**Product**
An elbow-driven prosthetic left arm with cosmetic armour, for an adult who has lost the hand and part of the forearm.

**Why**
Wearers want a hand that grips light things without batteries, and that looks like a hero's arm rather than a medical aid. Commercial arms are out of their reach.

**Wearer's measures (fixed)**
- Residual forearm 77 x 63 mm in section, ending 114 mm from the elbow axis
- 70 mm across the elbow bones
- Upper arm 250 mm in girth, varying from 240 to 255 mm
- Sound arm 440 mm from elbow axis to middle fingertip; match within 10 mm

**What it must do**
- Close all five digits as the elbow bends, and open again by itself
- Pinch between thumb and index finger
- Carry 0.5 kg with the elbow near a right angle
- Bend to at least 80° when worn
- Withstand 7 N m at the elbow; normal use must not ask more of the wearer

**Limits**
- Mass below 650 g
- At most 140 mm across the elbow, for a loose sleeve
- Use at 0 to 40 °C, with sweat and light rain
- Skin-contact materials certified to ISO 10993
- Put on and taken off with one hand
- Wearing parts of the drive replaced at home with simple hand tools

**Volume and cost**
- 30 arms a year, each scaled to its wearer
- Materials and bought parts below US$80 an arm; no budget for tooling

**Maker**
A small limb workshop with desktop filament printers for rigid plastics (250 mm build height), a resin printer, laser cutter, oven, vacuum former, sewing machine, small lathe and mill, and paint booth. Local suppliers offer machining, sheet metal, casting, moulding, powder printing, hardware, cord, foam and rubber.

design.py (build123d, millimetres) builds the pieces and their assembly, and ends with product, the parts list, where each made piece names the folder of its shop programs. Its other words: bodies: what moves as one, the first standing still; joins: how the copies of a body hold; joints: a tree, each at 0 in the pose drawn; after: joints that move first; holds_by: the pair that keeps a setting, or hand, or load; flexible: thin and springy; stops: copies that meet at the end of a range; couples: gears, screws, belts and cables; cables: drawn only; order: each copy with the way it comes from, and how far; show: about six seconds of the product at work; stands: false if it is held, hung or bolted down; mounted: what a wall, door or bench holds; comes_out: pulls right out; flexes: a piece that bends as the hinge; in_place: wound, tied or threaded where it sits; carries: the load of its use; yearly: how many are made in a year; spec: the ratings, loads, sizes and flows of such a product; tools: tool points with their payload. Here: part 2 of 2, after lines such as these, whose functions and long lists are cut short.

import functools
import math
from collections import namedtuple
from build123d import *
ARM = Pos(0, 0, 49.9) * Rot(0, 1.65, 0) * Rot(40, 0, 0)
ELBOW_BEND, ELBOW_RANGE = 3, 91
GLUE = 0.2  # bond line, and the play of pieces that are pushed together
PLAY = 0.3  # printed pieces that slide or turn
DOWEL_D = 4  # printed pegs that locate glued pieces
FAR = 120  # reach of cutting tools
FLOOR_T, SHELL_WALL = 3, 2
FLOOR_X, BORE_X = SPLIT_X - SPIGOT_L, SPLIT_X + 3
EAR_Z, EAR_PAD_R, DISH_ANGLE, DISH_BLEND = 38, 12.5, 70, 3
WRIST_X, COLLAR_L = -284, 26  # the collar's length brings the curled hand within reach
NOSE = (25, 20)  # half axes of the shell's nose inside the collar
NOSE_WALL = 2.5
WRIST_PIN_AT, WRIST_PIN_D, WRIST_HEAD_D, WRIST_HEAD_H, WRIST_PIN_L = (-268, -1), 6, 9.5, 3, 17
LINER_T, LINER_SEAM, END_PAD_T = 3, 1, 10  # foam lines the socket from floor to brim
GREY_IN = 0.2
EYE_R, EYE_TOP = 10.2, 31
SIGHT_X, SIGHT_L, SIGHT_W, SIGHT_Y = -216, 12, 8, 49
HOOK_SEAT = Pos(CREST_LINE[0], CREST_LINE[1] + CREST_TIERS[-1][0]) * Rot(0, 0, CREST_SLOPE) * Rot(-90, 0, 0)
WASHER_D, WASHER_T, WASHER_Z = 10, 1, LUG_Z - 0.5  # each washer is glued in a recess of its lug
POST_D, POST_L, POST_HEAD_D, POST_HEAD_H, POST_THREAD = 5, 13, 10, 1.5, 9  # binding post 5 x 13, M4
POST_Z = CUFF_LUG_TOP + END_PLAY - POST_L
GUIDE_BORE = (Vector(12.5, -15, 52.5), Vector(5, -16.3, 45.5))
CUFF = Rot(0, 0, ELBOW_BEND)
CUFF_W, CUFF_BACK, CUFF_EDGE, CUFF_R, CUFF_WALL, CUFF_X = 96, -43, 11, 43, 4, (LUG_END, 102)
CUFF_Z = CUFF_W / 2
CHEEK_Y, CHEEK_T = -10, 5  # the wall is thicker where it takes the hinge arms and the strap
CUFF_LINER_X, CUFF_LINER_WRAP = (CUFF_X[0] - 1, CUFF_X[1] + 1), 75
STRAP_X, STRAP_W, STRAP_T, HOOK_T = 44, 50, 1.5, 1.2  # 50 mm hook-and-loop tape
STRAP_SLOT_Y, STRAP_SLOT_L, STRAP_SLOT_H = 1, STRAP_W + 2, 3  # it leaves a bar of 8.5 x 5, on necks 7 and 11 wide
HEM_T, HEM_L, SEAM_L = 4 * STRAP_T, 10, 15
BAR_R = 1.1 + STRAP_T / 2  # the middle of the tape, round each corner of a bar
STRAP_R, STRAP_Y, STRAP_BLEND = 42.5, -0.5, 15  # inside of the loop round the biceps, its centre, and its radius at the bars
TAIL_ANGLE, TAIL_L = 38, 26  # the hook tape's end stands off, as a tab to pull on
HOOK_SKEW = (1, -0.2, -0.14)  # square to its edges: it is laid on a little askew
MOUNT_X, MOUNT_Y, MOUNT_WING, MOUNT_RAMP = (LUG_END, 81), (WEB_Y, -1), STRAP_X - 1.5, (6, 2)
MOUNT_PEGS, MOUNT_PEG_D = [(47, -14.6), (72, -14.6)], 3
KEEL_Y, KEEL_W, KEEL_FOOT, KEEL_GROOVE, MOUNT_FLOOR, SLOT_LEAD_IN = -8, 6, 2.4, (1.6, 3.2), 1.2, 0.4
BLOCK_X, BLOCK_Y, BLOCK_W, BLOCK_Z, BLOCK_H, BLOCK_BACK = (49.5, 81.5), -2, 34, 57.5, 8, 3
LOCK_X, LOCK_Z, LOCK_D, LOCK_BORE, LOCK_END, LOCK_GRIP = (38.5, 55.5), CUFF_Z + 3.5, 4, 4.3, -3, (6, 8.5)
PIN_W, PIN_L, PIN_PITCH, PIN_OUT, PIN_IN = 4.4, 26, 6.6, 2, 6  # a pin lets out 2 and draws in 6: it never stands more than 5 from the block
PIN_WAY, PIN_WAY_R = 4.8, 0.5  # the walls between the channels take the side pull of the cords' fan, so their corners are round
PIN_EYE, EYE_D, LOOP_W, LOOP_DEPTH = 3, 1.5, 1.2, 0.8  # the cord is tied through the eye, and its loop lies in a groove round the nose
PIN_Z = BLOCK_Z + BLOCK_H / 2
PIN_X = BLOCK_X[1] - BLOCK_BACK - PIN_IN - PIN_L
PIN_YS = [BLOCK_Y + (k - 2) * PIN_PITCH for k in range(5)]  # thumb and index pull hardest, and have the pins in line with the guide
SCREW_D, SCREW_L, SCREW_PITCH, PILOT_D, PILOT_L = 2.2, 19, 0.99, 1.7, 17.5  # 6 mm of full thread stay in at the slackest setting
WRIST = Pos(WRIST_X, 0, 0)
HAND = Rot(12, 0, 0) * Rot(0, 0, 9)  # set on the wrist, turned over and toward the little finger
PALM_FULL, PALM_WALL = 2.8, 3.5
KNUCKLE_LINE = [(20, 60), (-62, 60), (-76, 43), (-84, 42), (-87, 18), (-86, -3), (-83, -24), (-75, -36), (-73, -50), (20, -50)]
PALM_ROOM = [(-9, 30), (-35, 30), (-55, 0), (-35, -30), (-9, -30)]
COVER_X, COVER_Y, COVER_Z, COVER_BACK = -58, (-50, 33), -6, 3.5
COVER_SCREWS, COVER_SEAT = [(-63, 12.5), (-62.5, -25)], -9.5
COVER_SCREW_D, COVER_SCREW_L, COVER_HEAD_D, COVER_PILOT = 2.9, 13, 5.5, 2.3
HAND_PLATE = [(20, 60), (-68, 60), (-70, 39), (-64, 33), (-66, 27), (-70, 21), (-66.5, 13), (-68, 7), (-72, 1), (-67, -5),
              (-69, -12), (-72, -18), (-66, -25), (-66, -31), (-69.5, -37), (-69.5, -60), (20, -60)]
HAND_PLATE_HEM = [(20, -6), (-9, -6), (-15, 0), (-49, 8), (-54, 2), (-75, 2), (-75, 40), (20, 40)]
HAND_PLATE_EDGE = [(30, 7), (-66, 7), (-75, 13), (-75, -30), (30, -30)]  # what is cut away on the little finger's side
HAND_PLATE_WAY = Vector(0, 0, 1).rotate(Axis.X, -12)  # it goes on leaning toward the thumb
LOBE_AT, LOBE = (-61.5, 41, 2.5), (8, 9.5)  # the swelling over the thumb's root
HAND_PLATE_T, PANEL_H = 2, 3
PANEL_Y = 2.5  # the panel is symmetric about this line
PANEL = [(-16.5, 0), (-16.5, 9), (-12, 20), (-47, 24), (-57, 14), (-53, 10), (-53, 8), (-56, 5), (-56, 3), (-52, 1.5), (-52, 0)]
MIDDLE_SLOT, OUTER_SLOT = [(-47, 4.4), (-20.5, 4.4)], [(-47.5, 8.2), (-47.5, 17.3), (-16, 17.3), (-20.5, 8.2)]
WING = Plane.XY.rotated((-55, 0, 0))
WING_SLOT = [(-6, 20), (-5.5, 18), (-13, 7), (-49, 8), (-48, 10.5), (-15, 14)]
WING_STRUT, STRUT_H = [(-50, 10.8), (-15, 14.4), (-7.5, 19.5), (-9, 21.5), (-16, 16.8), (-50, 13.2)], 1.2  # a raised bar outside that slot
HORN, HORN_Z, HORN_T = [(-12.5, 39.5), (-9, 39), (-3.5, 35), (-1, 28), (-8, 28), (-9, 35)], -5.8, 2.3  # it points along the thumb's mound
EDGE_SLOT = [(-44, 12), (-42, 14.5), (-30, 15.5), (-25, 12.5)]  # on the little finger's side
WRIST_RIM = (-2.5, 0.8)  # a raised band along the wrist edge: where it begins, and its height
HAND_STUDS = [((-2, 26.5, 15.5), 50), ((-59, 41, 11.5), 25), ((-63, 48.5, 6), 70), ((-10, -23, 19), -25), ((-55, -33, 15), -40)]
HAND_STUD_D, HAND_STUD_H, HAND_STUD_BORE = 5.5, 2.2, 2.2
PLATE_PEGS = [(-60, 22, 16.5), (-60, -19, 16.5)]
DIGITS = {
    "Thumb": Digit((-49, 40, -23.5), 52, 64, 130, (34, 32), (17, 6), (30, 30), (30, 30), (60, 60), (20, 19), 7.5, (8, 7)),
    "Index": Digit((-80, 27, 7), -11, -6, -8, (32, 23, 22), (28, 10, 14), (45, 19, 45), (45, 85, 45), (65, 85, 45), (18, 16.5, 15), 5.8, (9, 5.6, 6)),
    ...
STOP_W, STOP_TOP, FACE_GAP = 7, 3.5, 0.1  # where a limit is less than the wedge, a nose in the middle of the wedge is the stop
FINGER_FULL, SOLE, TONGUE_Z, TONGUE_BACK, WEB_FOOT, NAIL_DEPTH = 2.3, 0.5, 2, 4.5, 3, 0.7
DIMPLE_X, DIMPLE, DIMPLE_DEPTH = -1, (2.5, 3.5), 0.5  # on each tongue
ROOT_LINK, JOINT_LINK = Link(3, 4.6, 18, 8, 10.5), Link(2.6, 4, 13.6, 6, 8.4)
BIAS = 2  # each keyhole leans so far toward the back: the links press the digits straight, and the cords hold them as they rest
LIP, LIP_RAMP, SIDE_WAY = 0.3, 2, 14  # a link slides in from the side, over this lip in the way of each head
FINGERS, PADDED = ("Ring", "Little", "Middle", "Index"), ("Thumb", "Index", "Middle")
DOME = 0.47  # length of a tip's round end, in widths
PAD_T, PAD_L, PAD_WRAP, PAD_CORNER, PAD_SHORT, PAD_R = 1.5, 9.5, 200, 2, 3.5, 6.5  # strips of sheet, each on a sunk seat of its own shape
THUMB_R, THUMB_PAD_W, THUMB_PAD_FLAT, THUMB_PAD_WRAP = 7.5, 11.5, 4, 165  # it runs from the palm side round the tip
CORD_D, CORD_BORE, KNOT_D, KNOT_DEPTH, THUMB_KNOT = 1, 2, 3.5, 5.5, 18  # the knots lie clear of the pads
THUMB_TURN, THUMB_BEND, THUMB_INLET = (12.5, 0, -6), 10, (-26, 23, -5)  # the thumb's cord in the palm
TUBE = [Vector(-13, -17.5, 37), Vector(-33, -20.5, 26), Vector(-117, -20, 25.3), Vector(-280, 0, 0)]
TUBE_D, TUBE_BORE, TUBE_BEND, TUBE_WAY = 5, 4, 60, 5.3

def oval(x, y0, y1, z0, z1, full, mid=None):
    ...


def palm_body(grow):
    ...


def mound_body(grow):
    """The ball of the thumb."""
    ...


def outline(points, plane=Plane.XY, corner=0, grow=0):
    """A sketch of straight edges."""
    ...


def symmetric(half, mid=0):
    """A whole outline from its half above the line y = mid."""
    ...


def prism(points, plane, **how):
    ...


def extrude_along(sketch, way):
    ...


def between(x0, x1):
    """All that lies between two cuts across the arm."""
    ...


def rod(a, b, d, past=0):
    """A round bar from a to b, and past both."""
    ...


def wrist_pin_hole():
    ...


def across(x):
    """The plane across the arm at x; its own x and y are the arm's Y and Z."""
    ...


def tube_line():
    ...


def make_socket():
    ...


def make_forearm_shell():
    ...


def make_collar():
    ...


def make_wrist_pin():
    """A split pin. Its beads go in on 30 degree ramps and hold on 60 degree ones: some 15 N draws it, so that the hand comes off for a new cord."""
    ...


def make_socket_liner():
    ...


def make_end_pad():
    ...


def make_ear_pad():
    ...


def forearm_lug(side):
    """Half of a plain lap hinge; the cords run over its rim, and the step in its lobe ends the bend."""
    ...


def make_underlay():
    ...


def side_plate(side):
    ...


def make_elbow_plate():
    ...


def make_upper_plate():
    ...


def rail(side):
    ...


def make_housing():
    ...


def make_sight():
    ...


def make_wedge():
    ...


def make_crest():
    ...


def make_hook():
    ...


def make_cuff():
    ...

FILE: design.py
def make_cuff_liner():
    """It stands proud of both rims, so that the skin meets foam."""
    (x0, x1), r = CUFF_LINER_X, CUFF_R - CUFF_WALL - LINER_T / 2
    y, z = CUFF_BACK + CUFF_R, CUFF_Z - CUFF_R
    with BuildPart() as liner:
        with BuildSketch(across(x0)):
            with BuildLine():
                Line((y - r, -z), (y - r, z))
                for side in (1, -1):
                    CenterArc((y, side * z), r, 180, -side * CUFF_LINER_WRAP)
            trace(line_width=LINER_T)
        extrude(amount=x1 - x0, dir=(1, 0, 0))
    return liner.part


def turn_back(r):
    """The strap's second layer at that radius: where it comes on to the loop from the inner bar, and its way there."""
    centre, bar = Vector(STRAP_Y, 0), Vector(CUFF_EDGE - 1, 1 - CUFF_Z)
    reach = bar - centre
    rise = STRAP_R + STRAP_T + HOOK_T + STRAP_T / 2 - BAR_R
    angle = math.degrees(math.atan2(reach.Y, reach.X) + math.acos(rise / reach.length))
    out = Vector(1, 0).rotate(Axis.Z, angle)
    return centre + out * r, out.rotate(Axis.Z, 90), angle


def make_hook_tape():
    """It is sewn under the strap's end, and lies on the first layer's pile."""
    r = STRAP_R + STRAP_T + HOOK_T / 2
    start, heading, angle = turn_back(r)
    edge = Plane((STRAP_X, *tuple(start - heading * SEAM_L)[:2]), z_dir=HOOK_SKEW)
    with BuildPart() as tape:
        with BuildSketch(across(0)):
            with BuildLine():
                Line(start - heading * SEAM_L, start)
                crown = CenterArc((STRAP_Y, 0), r, angle, TAIL_ANGLE - angle)
                PolarLine(crown @ 1, TAIL_L, 90 + TAIL_ANGLE)
            trace(line_width=HOOK_T)
        extrude(amount=FAR, dir=(1, 0, 0))
        split(bisect_by=edge)
        split(bisect_by=edge.offset(STRAP_W), keep=Keep.BOTTOM)
    return tape.part


def make_strap():
    """A thick hem holds it in the outer slot. It runs over the biceps and turns back through the inner slot, so that one hand draws it tight."""
    r, foot = STRAP_R + STRAP_T / 2, STRAP_SLOT_Y + STRAP_SLOT_H / 2 + 1
    inside, outside = CUFF_Z - CHEEK_T + 1, CUFF_Z - 1  # centres of the bends round a bar
    end, heading, angle = turn_back(r + STRAP_T + HOOK_T)
    with BuildPart() as tape:
        with BuildSketch(across(STRAP_X)):
            with BuildLine():
                slot = Line((foot - BAR_R, CUFF_Z + STRAP_T), (foot - BAR_R, inside))
                bend = JernArc(slot @ 1, (0, -1), BAR_R, 90)
                blend = math.degrees(math.acos((inside - BAR_R - STRAP_BLEND) / (r - STRAP_BLEND)))
                leg = Line(bend @ 1, (STRAP_Y + (r - STRAP_BLEND) * math.sin(math.radians(blend)), inside - BAR_R))
                shoulder = JernArc(leg @ 1, (1, 0), STRAP_BLEND, -blend)
                JernArc(shoulder @ 1, shoulder % 1, r, blend - 90)
                mirror([bend, leg, shoulder, *edges(Select.LAST)], about=Plane.XZ)
                through = Line((foot - BAR_R, -inside), (foot - BAR_R, -outside))
                back = JernArc(through @ 1, (0, -1), BAR_R, 90)
                face = Line(back @ 1, (CUFF_EDGE - 1, -outside - BAR_R))
                Line(JernArc(face @ 1, (1, 0), BAR_R, 90 + angle) @ 1, end)
            trace(line_width=STRAP_T)
            with Locations((MOUNT_Y[1] + PLAY, CUFF_Z + 0.1)):
                RectangleRounded(HEM_L, HEM_T, STRAP_T, align=(Align.MIN, Align.MIN))
        extrude(amount=STRAP_W, dir=(1, 0, 0))
    return tape.part


def lock_holes():
    return [rod((x, -FAR, LOCK_Z), (x, LOCK_END + 0.5, LOCK_Z), LOCK_BORE) for x in LOCK_X]


def keel_section(grow=0):
    """The section of the tensioner's keel at its front. Its groove has square shoulders, which do not wedge the mount's cheeks apart."""
    near, far, sole, top = KEEL_Y - KEEL_W / 2, KEEL_Y + KEEL_W / 2, CUFF_Z + MOUNT_FLOOR + GLUE, BLOCK_Z + 1.4
    neck, low, high = near + KEEL_GROOVE[0], sole + KEEL_FOOT, sole + KEEL_FOOT + KEEL_GROOVE[1]
    return outline([(near, sole), (far, sole), (far, top), (near, top), (near, high), (neck, high), (neck, low), (near, low)],
                   across(BLOCK_X[0]), grow=grow)


def make_mount():
    """A slot takes the tensioner's keel. The cords pass over the ramp, and draw the keel against the nose, which butts on the hinge arm."""
    (x0, x1), (y0, y1), (run, rise), top = MOUNT_X, MOUNT_Y, MOUNT_RAMP, BLOCK_Z - GLUE
    with BuildPart() as mount:
        with BuildSketch(Plane.XY.offset(CUFF_Z)):
            Polygon((x0, y0), (x1, y0), (x1, y1), (MOUNT_WING, y1), (MOUNT_WING, CUFF_EDGE - 1), (x0, CUFF_EDGE - 1), align=None)
        extrude(amount=top - CUFF_Z)
        extrude(outline([(x0, top), (x0, top - rise), (x0 + run, top)], Plane.XZ), amount=FAR, both=True, mode=Mode.SUBTRACT)
        extrude(keel_section(GLUE), amount=FAR, dir=(1, 0, 0), mode=Mode.SUBTRACT)
        mouth = mount.faces().sort_by(Axis.X)[-1].edges().filter_by_position(Axis.Z, CUFF_Z + GLUE, top - GLUE)
        chamfer(mouth.filter_by_position(Axis.Y, y0 + GLUE, y1 - GLUE), SLOT_LEAD_IN)
        with Locations(*((x, y, CUFF_Z) for x, y in MOUNT_PEGS)):
            Cylinder(MOUNT_PEG_D / 2 + GLUE, 5, mode=Mode.SUBTRACT)
        add(lock_holes(), mode=Mode.SUBTRACT)
    return mount.part


def make_tensioner():
    """It slides into the mount from behind. The rear peg lies in a notch of its keel, and only keeps it from sliding back."""
    x0, x1 = BLOCK_X
    with BuildPart() as block:
        with BuildSketch(across(x0)):
            with Locations((BLOCK_Y, PIN_Z)):
                RectangleRounded(BLOCK_W, BLOCK_H, 2)
        extrude(amount=x1 - x0)
        chamfer(block.faces().sort_by(Axis.X)[-1].edges(), 1.4)
        extrude(keel_section(), amount=x1 - x0, dir=(1, 0, 0))
        with BuildSketch(across(x0)):
            with Locations(*((y, PIN_Z) for y in PIN_YS)):
                RectangleRounded(PIN_WAY, PIN_WAY, PIN_WAY_R)
        extrude(amount=x1 - x0 - BLOCK_BACK, mode=Mode.SUBTRACT)
        with Locations(across(x1)):
            with Locations(*((y, PIN_Z) for y in PIN_YS)):
                Hole((SCREW_D + PLAY) / 2, BLOCK_BACK)
        with BuildSketch(Plane.XZ):
            with Locations((LOCK_X[-1], CUFF_Z)):
                SlotCenterToCenter(2 * (LOCK_Z - CUFF_Z), LOCK_D + 2 * PLAY, rotation=90)
        extrude(amount=FAR, both=True, mode=Mode.SUBTRACT)
    return block.part


def make_lock_peg():
    (grip_d, grip_l), shank = LOCK_GRIP, LOCK_END - MOUNT_Y[0] + GLUE
    with BuildPart() as peg:
        Cylinder(LOCK_D / 2, shank, align=(Align.CENTER, Align.CENTER, Align.MIN))
        with Locations((0, 0, shank)):
            Cylinder(grip_d / 2, grip_l, align=(Align.CENTER, Align.CENTER, Align.MIN))
        ends = peg.edges().filter_by(GeomType.CIRCLE).sort_by(Axis.Z)
        chamfer([ends[0], ends[-1]], 0.5)
    return peg.part


def make_tension_pin():
    with BuildPart() as pin:
        Box(PIN_L, PIN_W, PIN_W, align=(Align.MIN, Align.CENTER, Align.CENTER))
        chamfer(pin.edges(), 0.4)
        with Locations((PIN_EYE, 0)):
            Cylinder(EYE_D / 2, PIN_W, mode=Mode.SUBTRACT)
        with BuildSketch(Plane.XZ):  # the loop's groove, round a bar with rounded edges
            Rectangle(PIN_EYE, PIN_W, align=(Align.MIN, Align.CENTER))
            with Locations((LOOP_DEPTH / 2, 0)):
                RectangleRounded(2 * PIN_EYE, PIN_W - 2 * LOOP_DEPTH, 1, align=(Align.MIN, Align.CENTER), mode=Mode.SUBTRACT)
        extrude(amount=LOOP_W / 2, both=True, mode=Mode.SUBTRACT)
        with Locations(across(PIN_L)):
            Hole(PILOT_D / 2, PILOT_L)
    return pin.part


# ================================================================ hand
def root_frame(digit):
    return Pos(*digit.root) * Rot(0, 0, digit.yaw) * Rot(0, -digit.dip, 0) * Rot(digit.roll, 0, 0)


def segment_frames(digit):
    """Each segment's frame in the hand: origin in its pivot, running toward -X, the back toward +Z."""
    frames, frame = [], root_frame(digit)
    for length, bend in zip(digit.lengths, digit.bends):
        frames.append(frame * Rot(0, -bend, 0))
        frame = frames[-1] * Pos(-length, 0, 0)
    return frames


def link_of(name, k):
    """The index's middle joint has the stiffer link of a knuckle, so that the knuckle leads and the pads meet square."""
    return ROOT_LINK if k == 0 or (name, k) == ("Index", 1) else JOINT_LINK


def face_lean(digit, k, side):
    """How far the face that holds the cord's bore leans back from joint k: on the nearer piece (side 1), or on the farther (-1)."""
    return math.radians(digit.limits[k] - digit.wedges[k] / 2 if side > 0 else digit.wedges[k] / 2)


def cord_mouth(digit, k, side):
    """Where the cord leaves that face, from the pivot. Both mouths meet when the joint is on its stop."""
    lean = face_lean(digit, k, side)
    return Vector(side * math.sin(lean), 0, -math.cos(lean)) * digit.levers[k]


def link_sketch(link):
    with BuildSketch(Plane.XZ) as sketch:
        Rectangle(link.span, link.web)
        with GridLocations(link.span, 1, 2, 1):
            Circle(link.head / 2)
    return sketch.sketch


def dumb_bell(link):
    with BuildPart() as piece:
        extrude(link_sketch(link), amount=link.width / 2, both=True)
    return piece.part


@functools.cache
def link_pocket(link, open_side=True):
    """The keyhole that holds a link, with a mouth that flares for its web to bend. It is open toward -Y, where the link slides in."""
    half = link.width / 2 + GLUE
    with BuildPart() as pocket:
        with BuildSketch(Plane.XZ):
            add(Plane.XZ.to_local_coords(link_sketch(link)))
            Ellipse(link.free / math.sqrt(3), link.web)
        extrude(amount=half, both=True)
        if open_side:
            with BuildSketch(Plane.XZ.offset(half)):
                Rectangle(link.span, link.web)
            extrude(amount=SIDE_WAY)
            for end in (-1, 1):
                x, r = end * link.span / 2, link.head / 2
                with BuildSketch():
                    Polygon((x, -half), (x + r - LIP, -half), (x + r + 0.1, -half - LIP_RAMP), (x + r + 0.1, -half - SIDE_WAY),
                            (x, -half - SIDE_WAY), align=None)
                revolve(axis=Axis((x, 0, 0), (0, 1, 0)))
    return pocket.part


def stop_nose(digit, k):
    """What the nearer piece keeps in the middle of a wedge that is wider than the joint's limit."""
    reach, lean = 25, math.tan(face_lean(digit, k, 1))
    points = [(FACE_GAP + STOP_TOP * lean, -STOP_TOP), (FACE_GAP + reach * lean, -reach), (reach, -reach), (reach, -STOP_TOP)]
    return extrude_along(outline(points, Plane.XZ.offset(-STOP_W / 2)), Vector(0, -STOP_W, 0))


def joint_gap(digit, k, side, flare=0.7):
    """What joint k takes from the piece on that side: the backs meet when straight, the fronts at the limit."""
    reach, land = 50, digit.back - 1.8
    lean = math.tan(math.radians(digit.wedges[k] / 2))
    points = [(0, land), (0, 1.5), (0.5, 0.8), (0.5, -0.5 / lean), (reach * lean, -reach), (-reach, -reach), (-reach, reach),
              (flare * (reach - land), reach)]
    gap = extrude_along(outline([(side * (x + FACE_GAP), z) for x, z in points], Plane.XZ.offset(-FAR / 2)), Vector(0, -FAR, 0))
    return gap - stop_nose(digit, k) if side > 0 and digit.limits[k] < digit.wedges[k] else gap


def knuckle_notch(digit):
    """The slot that a finger swings in, and the round bed of its tongue."""
    width, lean = digit.widths[0], math.tan(math.radians(digit.wedges[0] / 2))
    with BuildPart() as notch:
        with BuildSketch(Plane.XZ):
            Polygon((0.5, 20), (-20, 20), (-20, -25), (25 * lean, -25), (0.5, -0.5 / lean), align=None)
        extrude(amount=width / 2 + 0.4, both=True)
        with BuildSketch(Plane.XZ):  # the webs between the knuckles stop short of the palm side
            Polygon((WEB_FOOT * lean, -WEB_FOOT), (-20, -WEB_FOOT), (-20, -25), (25 * lean, -25), align=None)
        extrude(amount=width / 2 + 3.5, both=True)
        with Locations((TONGUE_BACK + 1 - width / 2, 0, TONGUE_Z - 0.1)):
            Cylinder(width / 2 - 0.4, 20, align=(Align.CENTER, Align.CENTER, Align.MIN))
        if digit.limits[0] < digit.wedges[0]:
            add(stop_nose(digit, 0), mode=Mode.SUBTRACT)
    return notch.part


def knot_back(name):
    return THUMB_KNOT if name == "Thumb" else KNOT_DEPTH - KNOT_D / 2


def cord_run(name, k):
    """Both ends of the cord's bore through segment k: from joint to joint, or from the last joint to the knot."""
    digit = DIGITS[name]
    start, length = cord_mouth(digit, k, -1), digit.lengths[k]
    if k == len(digit.lengths) - 1:
        return start, Vector(knot_back(name) - length, 0, start.Z)
    return start, cord_mouth(digit, k + 1, 1) - Vector(length, 0, 0)


def pad_frame(name):
    """Where a pad lies on its tip: on the axis that it is wrapped round."""
    digit = DIGITS[name]
    r = digit.widths[-1] / 2
    return Pos((r if name == "Thumb" else PAD_SHORT) - digit.lengths[-1], 0, digit.back - r)


def pad_seat(name):
    """What a tip gives up for its pad, whose edges lie behind the step that is left."""
    deep = 2 * PAD_T
    with BuildPart() as seat:
        if name == "Thumb":
            with BuildSketch(Plane.XZ):
                with BuildLine():
                    Line((THUMB_PAD_FLAT + PLAY, -THUMB_R - deep / 2), (0, -THUMB_R - deep / 2))
                    CenterArc((0, 0), THUMB_R + deep / 2, -90, -THUMB_PAD_WRAP - 2)
                trace(line_width=deep)
            extrude(amount=FAR, both=True)
        else:
            with BuildSketch():
                with Locations((PAD_L + PLAY, PAD_R)):
                    Rectangle(FAR, deep, align=(Align.MAX, Align.MIN))
            add(revolve(axis=Axis.X, revolution_arc=PAD_WRAP + 4, mode=Mode.PRIVATE).rotate(Axis.X, 268 - PAD_WRAP / 2))
    return seat.part

def digit_segment(name, k):
    """Segment k of a digit, counted from the palm."""
    digit = DIGITS[name]
    length, width, back, last = digit.lengths[k], digit.widths[k], digit.back, k == len(digit.lengths) - 1
    knuckle, (inlet, outlet) = k == 0 and name != "Thumb", cord_run(name, k)
    with BuildPart() as segment:
        if last:
            r, dome = width / 2, (0.5 if name == "Thumb" else DOME) * width
            with BuildSketch(Plane.XZ.shift_origin((0, 0, back - r))):
                with Locations((dome - length, 0)):
                    Ellipse(dome, r)
                    Rectangle(length, 2 * r, align=(Align.MIN, Align.CENTER))
                Rectangle(FAR, FAR, align=(Align.CENTER, Align.MAX), mode=Mode.SUBTRACT)
            tip = revolve(axis=Axis((0, 0, back - r), (1, 0, 0)))
            with BuildSketch(Plane.XY.offset(back - r)):  # nail
                with Locations((2.5 + 0.33 * width - length, 0)):
                    RectangleRounded(0.66 * width, 0.6 * width, 0.26 * width)
            add(extrude(amount=width, mode=Mode.PRIVATE) - tip.moved(Pos(NAIL_DEPTH / 2, 0, -NAIL_DEPTH)), mode=Mode.SUBTRACT)
            mouth = Vector(0, 0, -width) if name == "Thumb" else Vector(-width, 0, 0)
            add(rod(outlet, outlet + mouth, KNOT_D, past=KNOT_D / 2), mode=Mode.SUBTRACT)  # the knot's pocket
            if name in PADDED:
                add(pad_frame(name) * pad_seat(name), mode=Mode.SUBTRACT)
            sole = back - width + SOLE
        else:
            end = digit.widths[k + 1]
            swell = (width - 4.5, width - 1.5, width, width - 0.3, end, end - 0.3) if knuckle else \
                (width - 1, width, width, (width + end) / 2, end + 0.3, end - 0.5)
            stations = [6 - (length + 10) * i / 5 for i in range(6)]
            skin = loft([Face(oval(x, -w / 2, w / 2, back - max(w, end), back + min(w - end, 0) / 4, FINGER_FULL)) for x, w in zip(stations, swell)])
            tip_end = Pos(-length, 0, 0)
            add(tip_end * joint_gap(digit, k + 1, 1), mode=Mode.SUBTRACT)
            add(tip_end * Rot(0, BIAS, 0) * link_pocket(link_of(name, k + 1)), mode=Mode.SUBTRACT)
            sole = back - end + SOLE
        if knuckle:  # a round tongue covers the link
            lean, r = math.tan(face_lean(digit, 0, -1)), width / 2 - 1
            with BuildSketch(Plane.XZ):
                Polygon((-0.5, TONGUE_Z), (-0.5, -0.5 / lean), (-25 * lean, -25), (25, -25), (25, TONGUE_Z), align=None)
            extrude(amount=FAR, both=True, mode=Mode.SUBTRACT)
            with BuildSketch():
                Rectangle(FAR, FAR, align=(Align.MIN, Align.CENTER))
                with Locations((TONGUE_BACK - r, 0)):
                    Circle(r, mode=Mode.SUBTRACT)
            extrude(amount=FAR, mode=Mode.SUBTRACT)
            with BuildSketch(Plane.XY.offset(TONGUE_Z)):
                with Locations((DIMPLE_X, 0)):
                    Ellipse(*DIMPLE)
            add(extrude(amount=back, mode=Mode.PRIVATE) - skin.moved(Pos(0, 0, -DIMPLE_DEPTH)), mode=Mode.SUBTRACT)
        else:
            add(joint_gap(digit, k, -1), mode=Mode.SUBTRACT)
        add(Rot(0, -BIAS, 0) * link_pocket(link_of(name, k)), mode=Mode.SUBTRACT)
        add(rod(inlet, outlet, CORD_BORE, past=CORD_BORE), mode=Mode.SUBTRACT)
        split(bisect_by=Plane.XY.offset(sole), keep=Keep.TOP)  # flat on the palm side
    return segment.part


def make_finger_pad():
    """A strip of rubber, wrapped round the palm side of a tip."""
    with BuildPart() as pad:
        with BuildSketch(Plane.XY):
            with Locations((0, PAD_R)):
                Rectangle(PAD_L, PAD_T, align=(Align.MIN, Align.MIN))
        strip = revolve(axis=Axis.X, revolution_arc=PAD_WRAP, mode=Mode.PRIVATE)
        add(strip.rotate(Axis.X, 270 - PAD_WRAP / 2))
        fillet(pad.edges().filter_by(lambda edge: abs(edge.length - PAD_T) < 0.01), PAD_CORNER)
    return pad.part


def make_thumb_pad():
    r = THUMB_R + PAD_T / 2
    with BuildPart() as pad:
        with BuildSketch(Plane.XZ):
            with BuildLine():
                Line((THUMB_PAD_FLAT, -r), (0, -r))
                CenterArc((0, 0), r, -90, -THUMB_PAD_WRAP)
            trace(line_width=PAD_T)
        extrude(amount=THUMB_PAD_W / 2, both=True)
        fillet(pad.edges().filter_by(lambda edge: abs(edge.length - PAD_T) < 0.01), PAD_CORNER)
    return pad.part


def cord_inlet(name):
    """Where a cord leaves its bore for the room inside the palm."""
    _, y, z = DIGITS[name].root
    return Vector(THUMB_INLET) if name == "Thumb" else Vector(-36, 0.72 * y, z - 6)


def cord_tunnel(name):
    """A cord's way through the palm, from its digit; the thumb's turns toward the wrist behind its link."""
    frame, mouth = root_frame(DIGITS[name]), cord_mouth(DIGITS[name], 0, 1)
    with BuildLine() as tunnel:
        if name == "Thumb":
            FilletPolyline((frame * Pos(mouth)).position, (frame * Pos(THUMB_TURN)).position, cord_inlet(name), radius=THUMB_BEND)
        else:
            Line((frame * Pos(mouth)).position, cord_inlet(name))
    return tunnel.wire()


def plate_pegs(play=0):
    return [rod(Vector(top) - HAND_PLATE_WAY * (2 + 2 * play), Vector(top) + HAND_PLATE_WAY * 1.2, DOWEL_D + 2 * play) for top in PLATE_PEGS]


@functools.cache
def whole_palm():
    """Palm and knuckle cover as one, in the hand's frame."""
    thumb = DIGITS["Thumb"]
    with BuildPart() as hand:
        add(palm_body(0))
        extrude(outline(KNUCKLE_LINE, corner=3), amount=FAR, both=True, mode=Mode.INTERSECT)
        add(mound_body(0) - root_frame(thumb) * joint_gap(thumb, 0, 1, flare=0.2))
        room = extrude(outline(PALM_ROOM, Plane.XZ), amount=FAR, both=True, mode=Mode.PRIVATE)
        add(room & palm_body(-PALM_WALL), mode=Mode.SUBTRACT)
        for name, digit in DIGITS.items():
            if name != "Thumb":
                add(root_frame(digit) * knuckle_notch(digit), mode=Mode.SUBTRACT)
            add(root_frame(digit) * Rot(0, BIAS, 0) * link_pocket(ROOT_LINK, name == "Thumb"), mode=Mode.SUBTRACT)
            tunnel = cord_tunnel(name)
            path = Wire([Edge.make_line(tunnel @ 0 - tunnel % 0 * 3, tunnel @ 0), *tunnel.edges()])
            add(Solid.sweep(Wire.make_circle(CORD_BORE / 2 + 0.2, Plane(path @ 0, z_dir=path % 0)), path), mode=Mode.SUBTRACT)
        add(plate_pegs(GLUE), mode=Mode.SUBTRACT)
    return hand.part


def cover_room(play):
    """The part of the palm that is the cover: a slab, and a post up to the middle of each knuckle's link."""
    (y0, y1), link = COVER_Y, ROOT_LINK
    with BuildPart() as room:
        with Locations((COVER_X - play, y0, COVER_Z)):
            Box(FAR, y1 - y0 - play, FAR, align=(Align.MAX, Align.MIN, Align.MAX))
        half = link.width / 2 + PLAY + GLUE - play
        for name in FINGERS:  # the little finger's post runs out to the side of the hand
            with Locations(root_frame(DIGITS[name]) * Pos(link.span / 2 + link.head / 2 + COVER_BACK - play, half, -play)):
                Box(FAR, FAR if name == "Little" else 2 * half, 20, align=Align.MAX)
    return room.part


def make_knuckle_cover():
    """With it off, a finger and its link are laid in without force."""
    with BuildPart() as cover:
        add(whole_palm() & cover_room(GLUE))
        for x, y in COVER_SCREWS:
            add(rod((x, y, COVER_SEAT), (x, y, -FAR), COVER_HEAD_D + 3 * PLAY), mode=Mode.SUBTRACT)
            add(rod((x, y, COVER_SEAT - 1), (x, y, 0), COVER_SCREW_D + 2 * GLUE), mode=Mode.SUBTRACT)
    return cover.part


def make_palm():
    spigot = [r - NOSE_WALL - GLUE for r in NOSE]
    pilots = [rod((x, y, COVER_SEAT), (x, y, COVER_SEAT + COVER_SCREW_L + 1.5), COVER_PILOT) for x, y in COVER_SCREWS]
    with BuildPart() as palm:
        add(HAND * (whole_palm() - cover_room(0) - pilots))
        split(bisect_by=Plane.YZ, keep=Keep.BOTTOM)
        with BuildSketch(Plane.YZ):
            Ellipse(*spigot)
        extrude(amount=COLLAR_L - 1)
        chamfer(palm.faces().sort_by(Axis.X)[-1].edges(), 0.6)
        with BuildSketch(across(-14)):
            Ellipse(*(r - 3 for r in spigot))
        extrude(amount=FAR, mode=Mode.SUBTRACT)
        add(WRIST.inverse() * wrist_pin_hole(), mode=Mode.SUBTRACT)
    return palm.part


def make_hand_plate():
    skin = GREY_IN + HAND_PLATE_T
    with BuildPart() as shield:
        add(palm_body(skin))
        add(palm_body(skin + WRIST_RIM[1]) & HAND.inverse() * between(WRIST_RIM[0], 1))
        add(prism(WING_STRUT, WING) & palm_body(skin + STRUT_H))
        with BuildSketch(Plane.XY.offset(LOBE_AT[2])):
            with Locations(LOBE_AT[:2]):
                Ellipse(*LOBE)
            split(bisect_by=Plane.XZ.offset(-LOBE_AT[1]))
        revolve(axis=Axis(LOBE_AT, (1, 0, 0)))
        extrude(outline(HAND_PLATE, corner=1.5), amount=FAR, both=True, mode=Mode.INTERSECT)
        extrude(outline(HAND_PLATE_HEM, Plane.XZ), amount=FAR, both=True, mode=Mode.INTERSECT)
        add(prism(HAND_PLATE_EDGE, Plane.XZ), mode=Mode.SUBTRACT)
        extrude(outline(HORN, Plane.XY.offset(HORN_Z), corner=0.5), amount=HORN_T, dir=(0, 0, 1))
        add(prism(symmetric(PANEL, PANEL_Y), Plane.XY.offset(5)) & palm_body(skin + PANEL_H))
        for foot, lean in HAND_STUDS:
            foot, up = Vector(foot), Vector(0, 0, 1).rotate(Axis.X, -lean)
            add(rod(foot - up * 2, foot + up * HAND_STUD_H, HAND_STUD_D))
            add(rod(foot + up * 0.6, foot + up * 5, HAND_STUD_BORE), mode=Mode.SUBTRACT)
        add(palm_body(GREY_IN), mode=Mode.SUBTRACT)
        add(mound_body(2 * GREY_IN), mode=Mode.SUBTRACT)
        for slot in (symmetric(MIDDLE_SLOT, PANEL_Y), *([(x, PANEL_Y + side * y) for x, y in OUTER_SLOT] for side in (1, -1))):
            add(prism(slot, Plane.XY, corner=1.5), mode=Mode.SUBTRACT)
        add(prism(WING_SLOT, WING), mode=Mode.SUBTRACT)
        add(prism(EDGE_SLOT, Plane.XZ.offset(20), corner=0.8), mode=Mode.SUBTRACT)
        add(plate_pegs())
    with BuildPart() as plate:
        add(HAND * shield.part)
        split(bisect_by=Plane.YZ, keep=Keep.BOTTOM)
    return plate.part


# ================================================================ pieces of one family
def make_outer_forearm_lug():
    return forearm_lug(1)


def make_inner_forearm_lug():
    return forearm_lug(-1)


def make_outer_side_plate():
    return side_plate(1)


def make_inner_side_plate():
    return side_plate(-1)


def make_outer_rail():
    return rail(1)


def make_inner_rail():
    return rail(-1)


def make_thumb_base():
    return digit_segment("Thumb", 0)


def make_thumb_tip():
    return digit_segment("Thumb", 1)


def make_index_base():
    return digit_segment("Index", 0)


def make_index_mid():
    return digit_segment("Index", 1)


def make_index_tip():
    return digit_segment("Index", 2)


def make_middle_base():
    return digit_segment("Middle", 0)


def make_middle_mid():
    return digit_segment("Middle", 1)


def make_middle_tip():
    return digit_segment("Middle", 2)


def make_ring_base():
    return digit_segment("Ring", 0)


def make_ring_mid():
    return digit_segment("Ring", 1)


def make_ring_tip():
    return digit_segment("Ring", 2)


def make_little_base():
    return digit_segment("Little", 0)


def make_little_mid():
    return digit_segment("Little", 1)


def make_little_tip():
    return digit_segment("Little", 2)


def make_root_link():
    return dumb_bell(ROOT_LINK)


def make_joint_link():
    return dumb_bell(JOINT_LINK)


# ================================================================ bought parts
def make_binding_post():
    with BuildPart() as post:
        with BuildSketch():
            RegularPolygon(POST_HEAD_D / 2, 6, major_radius=False)
        extrude(amount=-POST_HEAD_H)
        Cylinder(POST_D / 2, POST_L, align=(Align.CENTER, Align.CENTER, Align.MIN))
        chamfer(post.edges().sort_by(Axis.Z)[-1], 0.3)
        with Locations((0, 0, POST_L)):
            Hole(2, POST_THREAD)
    return post.part


def make_pivot_screw():
    with BuildPart() as screw:
        Cylinder(POST_HEAD_D / 2, 2.4, align=(Align.CENTER, Align.CENTER, Align.MIN))
        fillet(screw.edges().sort_by(Axis.Z)[-1], 1.4)
        with Locations((0, 0, 2.4)):
            Box(POST_HEAD_D, 1.2, 2.4, rotation=(0, 0, 32), mode=Mode.SUBTRACT)
        Cylinder(2, 6, align=(Align.CENTER, Align.CENTER, Align.MAX))
    return screw.part


def make_washer():
    with BuildPart() as washer:
        Cylinder(WASHER_D / 2, WASHER_T, align=(Align.CENTER, Align.CENTER, Align.MIN))
        Hole(5.3 / 2)
    return washer.part


def tapping_screw(d, length, head_d, head_h):
    with BuildPart() as screw:
        with BuildSketch(Plane.XZ):
            Polygon((0, -length), (0.2, -length), (d / 2, 0.8 * d - length), (d / 2, 0), (head_d / 2, 0), (head_d / 2, 0.55 * head_h),
                    (head_d / 3, head_h), (0, head_h), align=None)
        revolve(axis=Axis.Z)
        with BuildSketch(Plane.XY.offset(head_h)):
            Rectangle(d, 0.5)
            Rectangle(0.5, d)
        extrude(amount=-1, mode=Mode.SUBTRACT)
    return screw.part


def make_tension_screw():
    return tapping_screw(SCREW_D, SCREW_L, 4.2, 1.8)


def make_cover_screw():
    return tapping_screw(COVER_SCREW_D, COVER_SCREW_L, COVER_HEAD_D, 2.4)


def make_cord_tube():
    with BuildPart() as tube:
        with BuildSketch(Plane(TUBE[0], z_dir=TUBE[1] - TUBE[0])):
            Circle(TUBE_D / 2)
            Circle(TUBE_BORE / 2, mode=Mode.SUBTRACT)
        sweep(path=tube_line())
    return tube.part


# ================================================================ assembly
IN_CUFF, IN_WRIST = ARM * CUFF, ARM * WRIST
IN_HAND = IN_WRIST * HAND
SIDES = (Rot(0, 0, 0), Rot(180, 0, 0))  # outer and inner side of the arm
FRAMES = {name: [IN_HAND * frame for frame in segment_frames(digit)] for name, digit in DIGITS.items()}
DIGIT_JOINTS = [(name, k) for name, digit in DIGITS.items() for k in range(len(digit.lengths))]
ROOT_JOINTS, PLAIN_JOINTS = ([joint for joint in DIGIT_JOINTS if link_of(*joint) is link] for link in (ROOT_LINK, JOINT_LINK))


def link_place(name, k):
    """A link is drawn straight from keyhole to keyhole, as it is cut; its web sits bent"""
    bend, link = DIGITS[name].bends[k], link_of(name, k)
    return FRAMES[name][k] * Rot(0, bend / 2, 0) * Pos(0, 0, -link.span / 2 * math.sin(math.radians(bend / 2 + BIAS)))


def pad_place(name):
    return FRAMES[name][-1] * pad_frame(name)


if __name__ == "__main__":
    root_link, joint_link, finger_pad = make_root_link(), make_joint_link(), make_finger_pad()
    wrist_pin, lock_peg, tension_pin = make_wrist_pin(), make_lock_peg(), make_tension_pin()
    post, pivot_screw, washer, tension_screw = make_binding_post(), make_pivot_screw(), make_washer(), make_tension_screw()
    cover_screw, ear_pad = make_cover_screw(), make_ear_pad()
    assembly = Compound(children=[
        IN_CUFF * make_cuff(),  # Cuff-1
        IN_CUFF * make_cuff_liner(),  # Cuff liner-1
        IN_CUFF * make_hook_tape(),  # Hook tape-1
        IN_CUFF * make_strap(),  # Strap-1
        IN_CUFF * make_mount(),  # Mount-1
        IN_CUFF * make_tensioner(),  # Tensioner-1
        *[IN_CUFF * Pos(x, LOCK_END, LOCK_Z) * Rot(90, 0, 0) * lock_peg for x in LOCK_X],  # Lock peg
        *[IN_CUFF * Pos(PIN_X, y, PIN_Z) * tension_pin for y in PIN_YS],  # Tension pin
        *[IN_CUFF * Pos(BLOCK_X[1], y, PIN_Z) * Rot(0, 90, 0) * tension_screw for y in PIN_YS],  # Tension screw
        *[ARM * side * Pos(0, 0, POST_Z) * post for side in SIDES],  # Binding post
        *[ARM * side * Pos(0, 0, WASHER_Z) * washer for side in SIDES],  # Washer
        *[ARM * side * Pos(0, 0, POST_Z + POST_L) * pivot_screw for side in SIDES],  # Pivot screw
        ARM * make_socket(),  # Socket-1
        ARM * make_socket_liner(),  # Socket liner-1
        ARM * across(FLOOR_X + FLOOR_T).location * make_end_pad(),  # End pad-1
        *[ARM * side * Pos(0, 0, EAR_Z - LINER_T) * ear_pad for side in SIDES],  # Ear pad
        ARM * make_cord_tube(),  # Cord tube-1
        ARM * make_outer_forearm_lug(),  # Outer forearm lug-1
        ARM * make_inner_forearm_lug(),  # Inner forearm lug-1
        ARM * make_forearm_shell(),  # Forearm shell-1
        ARM * make_collar(),  # Collar-1
        *[ARM * Pos(*WRIST_PIN_AT) * side * Pos(0, 0, EYE_TOP - WRIST_HEAD_H) * wrist_pin for side in SIDES],  # Wrist pin
        ARM * make_underlay(),  # Underlay-1
        ARM * make_outer_side_plate(),  # Outer side plate-1
        ARM * make_inner_side_plate(),  # Inner side plate-1
        ARM * make_elbow_plate(),  # Elbow plate-1
        ARM * make_upper_plate(),  # Upper plate-1
        ARM * make_outer_rail(),  # Outer rail-1
        ARM * make_inner_rail(),  # Inner rail-1
        ARM * make_housing(),  # Housing-1
        ARM * Pos(SIGHT_X, SIGHT_Y) * make_sight(),  # Sight-1
        ARM * make_wedge(),  # Wedge-1
        ARM * make_crest(),  # Crest-1
        ARM * HOOK_SEAT * make_hook(),  # Hook-1
        IN_WRIST * make_palm(),  # Palm-1
        IN_HAND * make_knuckle_cover(),  # Knuckle cover-1
        *[IN_HAND * Pos(x, y, COVER_SEAT) * Rot(180, 0, 0) * cover_screw for x, y in COVER_SCREWS],  # Cover screw
        IN_WRIST * make_hand_plate(),  # Hand plate-1
        FRAMES["Thumb"][0] * make_thumb_base(),  # Thumb base-1
        FRAMES["Thumb"][1] * make_thumb_tip(),  # Thumb tip-1
        FRAMES["Index"][0] * make_index_base(),  # Index base-1
        FRAMES["Index"][1] * make_index_mid(),  # Index mid-1
        FRAMES["Index"][2] * make_index_tip(),  # Index tip-1
        FRAMES["Middle"][0] * make_middle_base(),  # Middle base-1
        FRAMES["Middle"][1] * make_middle_mid(),  # Middle mid-1
        FRAMES["Middle"][2] * make_middle_tip(),  # Middle tip-1
        FRAMES["Ring"][0] * make_ring_base(),  # Ring base-1
        FRAMES["Ring"][1] * make_ring_mid(),  # Ring mid-1
        FRAMES["Ring"][2] * make_ring_tip(),  # Ring tip-1
        FRAMES["Little"][0] * make_little_base(),  # Little base-1
        FRAMES["Little"][1] * make_little_mid(),  # Little mid-1
        FRAMES["Little"][2] * make_little_tip(),  # Little tip-1
        *[link_place(*joint) * root_link for joint in ROOT_JOINTS],  # Root link
        *[link_place(*joint) * joint_link for joint in PLAIN_JOINTS],  # Joint link
        *[pad_place(name) * finger_pad for name in ("Index", "Middle")],  # Finger pad
        pad_place("Thumb") * make_thumb_pad(),  # Thumb pad-1
    ])


# ================================================================ product
TEAL, BLACK = "#0f6470 paint", "#111214 paint"
GREY, SLATE, ORANGE, GREEN = "#5c6066 plastic", "#46484c plastic", "#ee8a4e plastic", "#35c83c plastic"
PARTS = {name: ("base", "tip") if name == "Thumb" else ("base", "mid", "tip") for name in DIGITS}
SEGMENTS = {name: [f"{name} {part}" for part in parts] for name, parts in PARTS.items()}
JOINTS = {name: [f"{name.lower()} {joint}" for joint in (("root", "end") if name == "Thumb" else ("knuckle", "middle joint", "end joint"))]
          for name in DIGITS}
LINK_COPY = {joint: f"{link} link-{n}" for link, joints in (("Root", ROOT_JOINTS), ("Joint", PLAIN_JOINTS)) for n, joint in enumerate(joints, 1)}
PAD_COPY = {"Thumb": "Thumb pad-1", "Index": "Finger pad-1", "Middle": "Finger pad-2"}
OPEN, GRIP = -ELBOW_BEND, ELBOW_RANGE - ELBOW_BEND  # the elbow straight, and bent with the hand shut
OUT, IN, RIDGE, REAR, FRONT = (0, 0, 1), (0, 0, -1), (0, 1, 0), (1, 0, 0), (-1, 0, 0)
PIN_TURN = 360 / SCREW_PITCH  # degrees a millimetre
SCREW_BITE = SCREW_L - BLOCK_BACK - PIN_IN


def made(material, finish, *names):
    return {name: {"folder": name.lower().replace(" ", "_"), "material": material, "finish": finish} for name in names}


def at(frame, *point):
    return [round(c, 3) for c in (frame * Pos(*point)).position]


def way(frame, *direction):
    return [round(c, 5) for c in ((frame * Pos(*direction)).position - frame.position).normalized()]


def segment(name, k):
    return f"{SEGMENTS[name][k]}-1" if k >= 0 else "Palm-1"


def body(name, k):
    return SEGMENTS[name][k].lower() if k >= 0 else "forearm"


def put(frame, direction, travel, *copies):
    return {"put": list(copies), "from": way(frame, *direction), "travel": travel}


def cord(n, name):
    """From the eye of its pin, behind the elbow, through the tube and the palm, to a knot in the tip."""
    line, tunnel = tube_line(), cord_tunnel(name)
    strand = Vector(0, 0.9 * CORD_D, 0).rotate(Axis.X, 72 * n)  # its place in the bundle

    def run(owner, frame, a, b, *parts):
        side = Plane((0, 0, 0), x_dir=b - a, z_dir=(b - a).cross(Vector(0, 1, 0))).from_local_coords(strand)
        return [[owner, at(frame, a + (b - a) * part + side), way(frame, b - a)] for part in parts]

    nose, bar = Vector(PIN_X, PIN_YS[n], PIN_Z), PIN_W / 2 - LOOP_DEPTH + CORD_D / 2
    knot = nose - Vector(CORD_D, 0, 0)
    fan = GUIDE_BORE[0] + strand - knot
    loop = [((-0.2, 0, -1), (0.5, 0, -1)), ((PIN_EYE / 2, 0, -bar), REAR), ((PIN_EYE, 0, 0), OUT), ((PIN_EYE / 2, 0, bar), FRONT)]
    through = [*([f"pin {n + 1}", at(IN_CUFF, nose + spot), way(IN_CUFF, heading)] for spot, heading in loop),
               [f"pin {n + 1}", at(IN_CUFF, knot), way(IN_CUFF, fan)], ["cuff", at(IN_CUFF, knot + fan * 0.9), way(IN_CUFF, fan)],
               *run("cuff", IN_CUFF, *GUIDE_BORE, 0.3, 1), *run("forearm", ARM, GUIDE_BORE[1], TUBE[0], 0.4),
               *(point for part in (0, 0.035, 0.08, 0.13, 0.37, 0.45, 1) for point in run("forearm", ARM, line @ part, line @ part + line % part, 0)),
               *(["forearm", at(IN_HAND, tunnel @ part), way(IN_HAND, -(tunnel % part))] for part in (1, 0.37, 0.2, 0.03))]
    for k, frame in enumerate(FRAMES[name]):
        start, end = cord_run(name, k)
        through += [[body(name, k), at(frame, start + (end - start) * part), way(frame, end - start)] for part in (0.03, 0.97)]
    return {"d": CORD_D, "finish": "#c8702e plastic", "through": through}


def digit_steps(name):
    """A digit is built aside: each link slides into the side of one segment, and the next segment slides on to it."""
    frame, last = FRAMES[name][0], len(PARTS[name]) - 1
    steps = [{"put": [segment(name, last)]}, *([put(pad_place(name), (-1, 0, 0), 20, PAD_COPY[name])] if name in PAD_COPY else [])]
    for k in range(last, -1, -1):
        steps += [put(frame, (0, -1, 0), 20, LINK_COPY[name, k]), *([put(frame, (0, 1, 0), 25, segment(name, k - 1))] if k else [])]
    return [{"group": name, "steps": steps}, put(link_place(name, 0), (0, -1, 0) if name == "Thumb" else (-1, 0, 0), 30, f"@{name}")]


PINS = range(1, len(PIN_YS) + 1)

product = {
    "name": "Armoured elbow-driven prosthetic arm",
    "yearly": 30,
    "pieces": {
        **made("PLA", BLACK, "Socket", "Forearm shell", "Palm", "Knuckle cover"),
        **made("PLA", GREY, "Cuff", "Outer forearm lug", "Inner forearm lug", "Underlay", "Elbow plate", "Sight", "Wedge", "Hook"),
        **made("PLA", SLATE, "Collar", "Wrist pin", "Outer side plate", "Inner side plate"),
        **made("PLA", TEAL, "Mount", "Upper plate", "Outer rail", "Inner rail", "Housing", "Crest", "Hand plate"),
        **made("PLA", GREEN, "Tensioner", "Lock peg", "Tension pin"),
        **made("PLA", ORANGE, *(segment for segments in SEGMENTS.values() for segment in segments)),
        **made("rubber NR", "#8a3c1e rubber", "Root link", "Joint link"),
        **made("rubber", "#2c5a24 rubber", "Finger pad", "Thumb pad"),
        **made("foam", "black foam", "Cuff liner", "Socket liner", "End pad", "Ear pad"),
        "Strap": {"bought": "loop tape 50 mm", "material": "fabric", "finish": "black fabric", "grams": 7},
        "Hook tape": {"bought": "hook tape 50 mm", "material": "fabric", "finish": "black fabric", "grams": 3},
        "Binding post": {"bought": "binding post 5 x 13, M4, hexagon head", "material": "stainless steel 304", "finish": "stainless steel", "grams": 2.2,
                         "threads": [{"male": False, "d": 4, "pitch": 0.7, "from": [0, 0, POST_L], "to": [0, 0, POST_L - POST_THREAD]}]},
        "Pivot screw": {"bought": "slotted binding screw M4x6 with locking patch", "material": "stainless steel 304", "finish": "stainless steel", "grams": 2,
                        "threads": [{"male": True, "d": 4, "pitch": 0.7, "from": [0, 0, 0], "to": [0, 0, -6]}]},
        "Washer": {"bought": "NYLON M5"},
        "Tension screw": {"bought": "TAPPING 2.2x19", "finish": "blackened steel"},
        "Cover screw": {"bought": "TAPPING 2.9x13", "finish": "blackened steel"},
        "Cord tube": {"bought": "PTFE tube 5 x 4", "material": "PTFE", "finish": "black plastic", "grams": 4, "flexible": True},
    },
    "bodies": {
        "cuff": ["Cuff-1"],
        "forearm": [f"{piece}-1" for piece in (
            "Socket", "Socket liner", "End pad", "Outer forearm lug", "Inner forearm lug", "Forearm shell", "Collar", "Underlay",
            "Outer side plate", "Inner side plate", "Elbow plate", "Upper plate", "Outer rail", "Inner rail", "Housing", "Sight", "Wedge",
            "Crest", "Hook", "Cord tube", "Palm", "Knuckle cover", "Hand plate")]
        + [f"{piece}-{n}" for piece in ("Wrist pin", "Binding post", "Washer", "Pivot screw", "Cover screw", "Ear pad") for n in (1, 2)]
        + [LINK_COPY[name, 0] for name in DIGITS],
        **{body(name, k): [segment(name, k), *filter(None, [LINK_COPY.get((name, k + 1), PAD_COPY.get(name))])] for name, k in DIGIT_JOINTS},
        **{f"pin {n}": [f"Tension pin-{n}"] for n in PINS},
        **{f"screw {n}": [f"Tension screw-{n}"] for n in PINS},
    },
    "joins": [
        *([f"{a}-1", f"{b}-1", "glue"] for a, b in (
            ("Cuff liner", "Cuff"), ("Mount", "Cuff"),
            ("Socket liner", "Socket"), ("End pad", "Socket"), ("Outer forearm lug", "Socket"), ("Inner forearm lug", "Socket"),
            ("Forearm shell", "Socket"), ("Collar", "Forearm shell"), ("Underlay", "Forearm shell"), ("Outer side plate", "Forearm shell"),
            ("Inner side plate", "Forearm shell"), ("Elbow plate", "Socket"), ("Upper plate", "Elbow plate"), ("Crest", "Upper plate"),
            ("Hook", "Crest"), ("Outer rail", "Outer side plate"), ("Inner rail", "Inner side plate"), ("Housing", "Underlay"),
            ("Wedge", "Underlay"), ("Sight", "Housing"), ("Hand plate", "Palm"))),
        ["Elbow plate-1", "Outer forearm lug-1", "glue"], ["Elbow plate-1", "Inner forearm lug-1", "glue"],
        ["Washer-1", "Outer forearm lug-1", "glue"], ["Washer-2", "Inner forearm lug-1", "glue"],
        ["Cord tube-1", "Socket-1", "press"], ["Hook tape-1", "Strap-1", "sew"],
        *([f"Wrist pin-{n}", "Palm-1", "snap"] for n in (1, 2)),
        *([f"Lock peg-{n}", "Mount-1", "glue"] for n in (1, 2)),
        *([f"Ear pad-{n}", "Socket-1", "glue"] for n in (1, 2)),
        *([pad, segment(name, len(PARTS[name]) - 1), "glue"] for name, pad in PAD_COPY.items()),
        *([LINK_COPY[name, k], segment(name, j), "snap"] for name, k in DIGIT_JOINTS for j in (k - 1, k) if j >= 0 or name == "Thumb"),
    ],
    "joints": [
        {"name": "elbow", "type": "hinge", "on": "cuff", "moves": "forearm", "at": at(ARM, 0, 0, 0), "axis": way(ARM, IN),
         "range": [OPEN, GRIP], "holds_by": "hand"},
        *({"name": JOINTS[name][k], "type": "hinge", "on": body(name, k - 1), "moves": body(name, k), "at": at(FRAMES[name][k], 0, 0, 0),
           "axis": way(FRAMES[name][k], 0, -1, 0), "range": [-DIGITS[name].bends[k], DIGITS[name].limits[k] - DIGITS[name].bends[k]],
           "flexes": LINK_COPY[name, k]} for name, k in DIGIT_JOINTS),
        # The cord pulls its pin forward until the screw's head seats on the block, so that turning the screw sets the cord's length.
        *({"name": f"tension pin {n}", "type": "slide", "on": "cuff", "moves": f"pin {n}", "at": at(IN_CUFF, PIN_X, y, PIN_Z),
           "axis": way(IN_CUFF, REAR), "range": [-PIN_OUT, PIN_IN], "after": {f"tension screw {n}": PIN_TURN * PIN_OUT}}
          for n, y in zip(PINS, PIN_YS)),
        *({"name": f"tension screw {n}", "type": "screw", "on": f"pin {n}", "moves": f"screw {n}", "at": at(IN_CUFF, BLOCK_X[1], y, PIN_Z),
           "axis": way(IN_CUFF, REAR), "pitch": SCREW_PITCH, "range": [-PIN_TURN * PIN_IN, PIN_TURN * SCREW_BITE], "comes_out": True,
           "after": {f"tension pin {n}": PIN_IN}} for n, y in zip(PINS, PIN_YS)),
    ],
    "stops": [
        *({"joint": "elbow", "at": GRIP, "between": [f"{side} forearm lug-1", "Cuff-1"]} for side in ("Outer", "Inner")),
        *({"joint": JOINTS[name][k], "at": DIGITS[name].limits[k] - DIGITS[name].bends[k], "between": [segment(name, k), near]}
          for name, k, near in (("Thumb", 0, "Palm-1"), ("Thumb", 1, "Thumb base-1"), ("Index", 0, "Knuckle cover-1"), ("Index", 2, "Index mid-1"))),
        *({"joint": f"tension pin {n}", "at": end, "between": [f"Tension {part}-{n}", "Tensioner-1"]}
          for n in PINS for end, part in ((-PIN_OUT, "screw"), (PIN_IN, "pin"))),
    ],
    "couples": [{"follows": JOINTS[name][k], "drive": "elbow", "ratio": (DIGITS[name].shut[k] - DIGITS[name].bends[k]) / GRIP, "cable": True}
                for name, k in DIGIT_JOINTS],
    # The cords go in last, with the hand drawn off its nose: from each fingertip to the spigot, and from there through the tube,
    # whose end lies in the nose.
    "cables": [cord(n, name) for n, name in enumerate(DIGITS)],

    "order": [
        {"put": ["Socket-1"]},
        put(ARM, REAR, 150, "End pad-1"), put(ARM, REAR, 130, "Socket liner-1"),
        put(ARM, OUT, 20, "Outer forearm lug-1"), put(ARM, IN, 20, "Inner forearm lug-1"),
        put(ARM, OUT, 10, "Washer-1"), put(ARM, IN, 10, "Washer-2"),
        put(ARM, FRONT, 30, "Forearm shell-1"), put(ARM, FRONT, 30, "Collar-1"), {"put": ["Cord tube-1"], "in_place": "threaded"},
        put(ARM, RIDGE, 70, "Elbow plate-1"), put(ARM, RIDGE, 70, "Underlay-1"),
        put(ARM, OUT, 40, "Outer side plate-1"), put(ARM, IN, 40, "Inner side plate-1"),
        put(ARM, RIDGE, 70, "Upper plate-1"), put(ARM, OUT, 40, "Outer rail-1"), put(ARM, IN, 40, "Inner rail-1"),
        put(ARM, RIDGE, 30, "Housing-1"), put(ARM, RIDGE, 30, "Wedge-1"), put(ARM, RIDGE, 30, "Sight-1"),
        put(ARM, RIDGE, 30, "Crest-1"), put(ARM * HOOK_SEAT, OUT, 20, "Hook-1"),
        {"group": "hand", "steps": [
            {"put": ["Palm-1"]}, *(step for name in FINGERS for step in digit_steps(name)),
            put(IN_HAND * root_frame(DIGITS["Index"]), IN, 30, "Knuckle cover-1"), put(IN_HAND, IN, 20, "Cover screw-1", "Cover screw-2"),
            *digit_steps("Thumb"), put(IN_HAND, HAND_PLATE_WAY, 30, "Hand plate-1")]},
        put(ARM, FRONT, 40, "@hand"), put(ARM, OUT, 25, "Wrist pin-1"), put(ARM, IN, 25, "Wrist pin-2"),
        {"group": "cuff", "steps": [
            {"put": ["Cuff-1"]}, put(IN_CUFF, RIDGE, 60, "Cuff liner-1"), put(IN_CUFF, OUT, 20, "Mount-1"),
            {"put": ["Strap-1"], "in_place": "threaded"}, {"put": ["Hook tape-1"], "in_place": "threaded"},
            put(IN_CUFF, REAR, 60, "Tensioner-1"), put(IN_CUFF, (0, -1, 0), 45, "Lock peg-1", "Lock peg-2"),
            put(IN_CUFF, FRONT, 35, *(f"Tension pin-{n}" for n in PINS)), put(IN_CUFF, REAR, 25, *(f"Tension screw-{n}" for n in PINS))]},
        put(IN_CUFF, REAR, 50, "@cuff"),
        put(ARM, IN, 20, "Binding post-1"), put(ARM, OUT, 20, "Binding post-2"),
        put(ARM, OUT, 15, "Pivot screw-1"), put(ARM, IN, 15, "Pivot screw-2"),
        put(ARM, IN, 20, "Ear pad-1"), put(ARM, OUT, 20, "Ear pad-2"),
    ],
    "show": [{"move": {"elbow": GRIP}, "seconds": 2.2}, {"move": {"elbow": 30}, "seconds": 1},
             {"move": {"elbow": GRIP}, "seconds": 1}, {"move": {"elbow": 0}, "seconds": 1.6}],
    "tools": [{"on": "Palm-1", "at": at(IN_HAND, -70, 0, -25), "payload_kg": 0.5}],
    "stands": False, "mounted": ["Cuff-1"],  # it is worn, with the stump in the socket and the cuff strapped to the upper arm
    "carries": [{"on": ["Palm-1"], "newtons": 5}],
    "spec": {"grams": 536,
             "loads": [{"joint": "elbow", "newton_metres": 7}]},
}
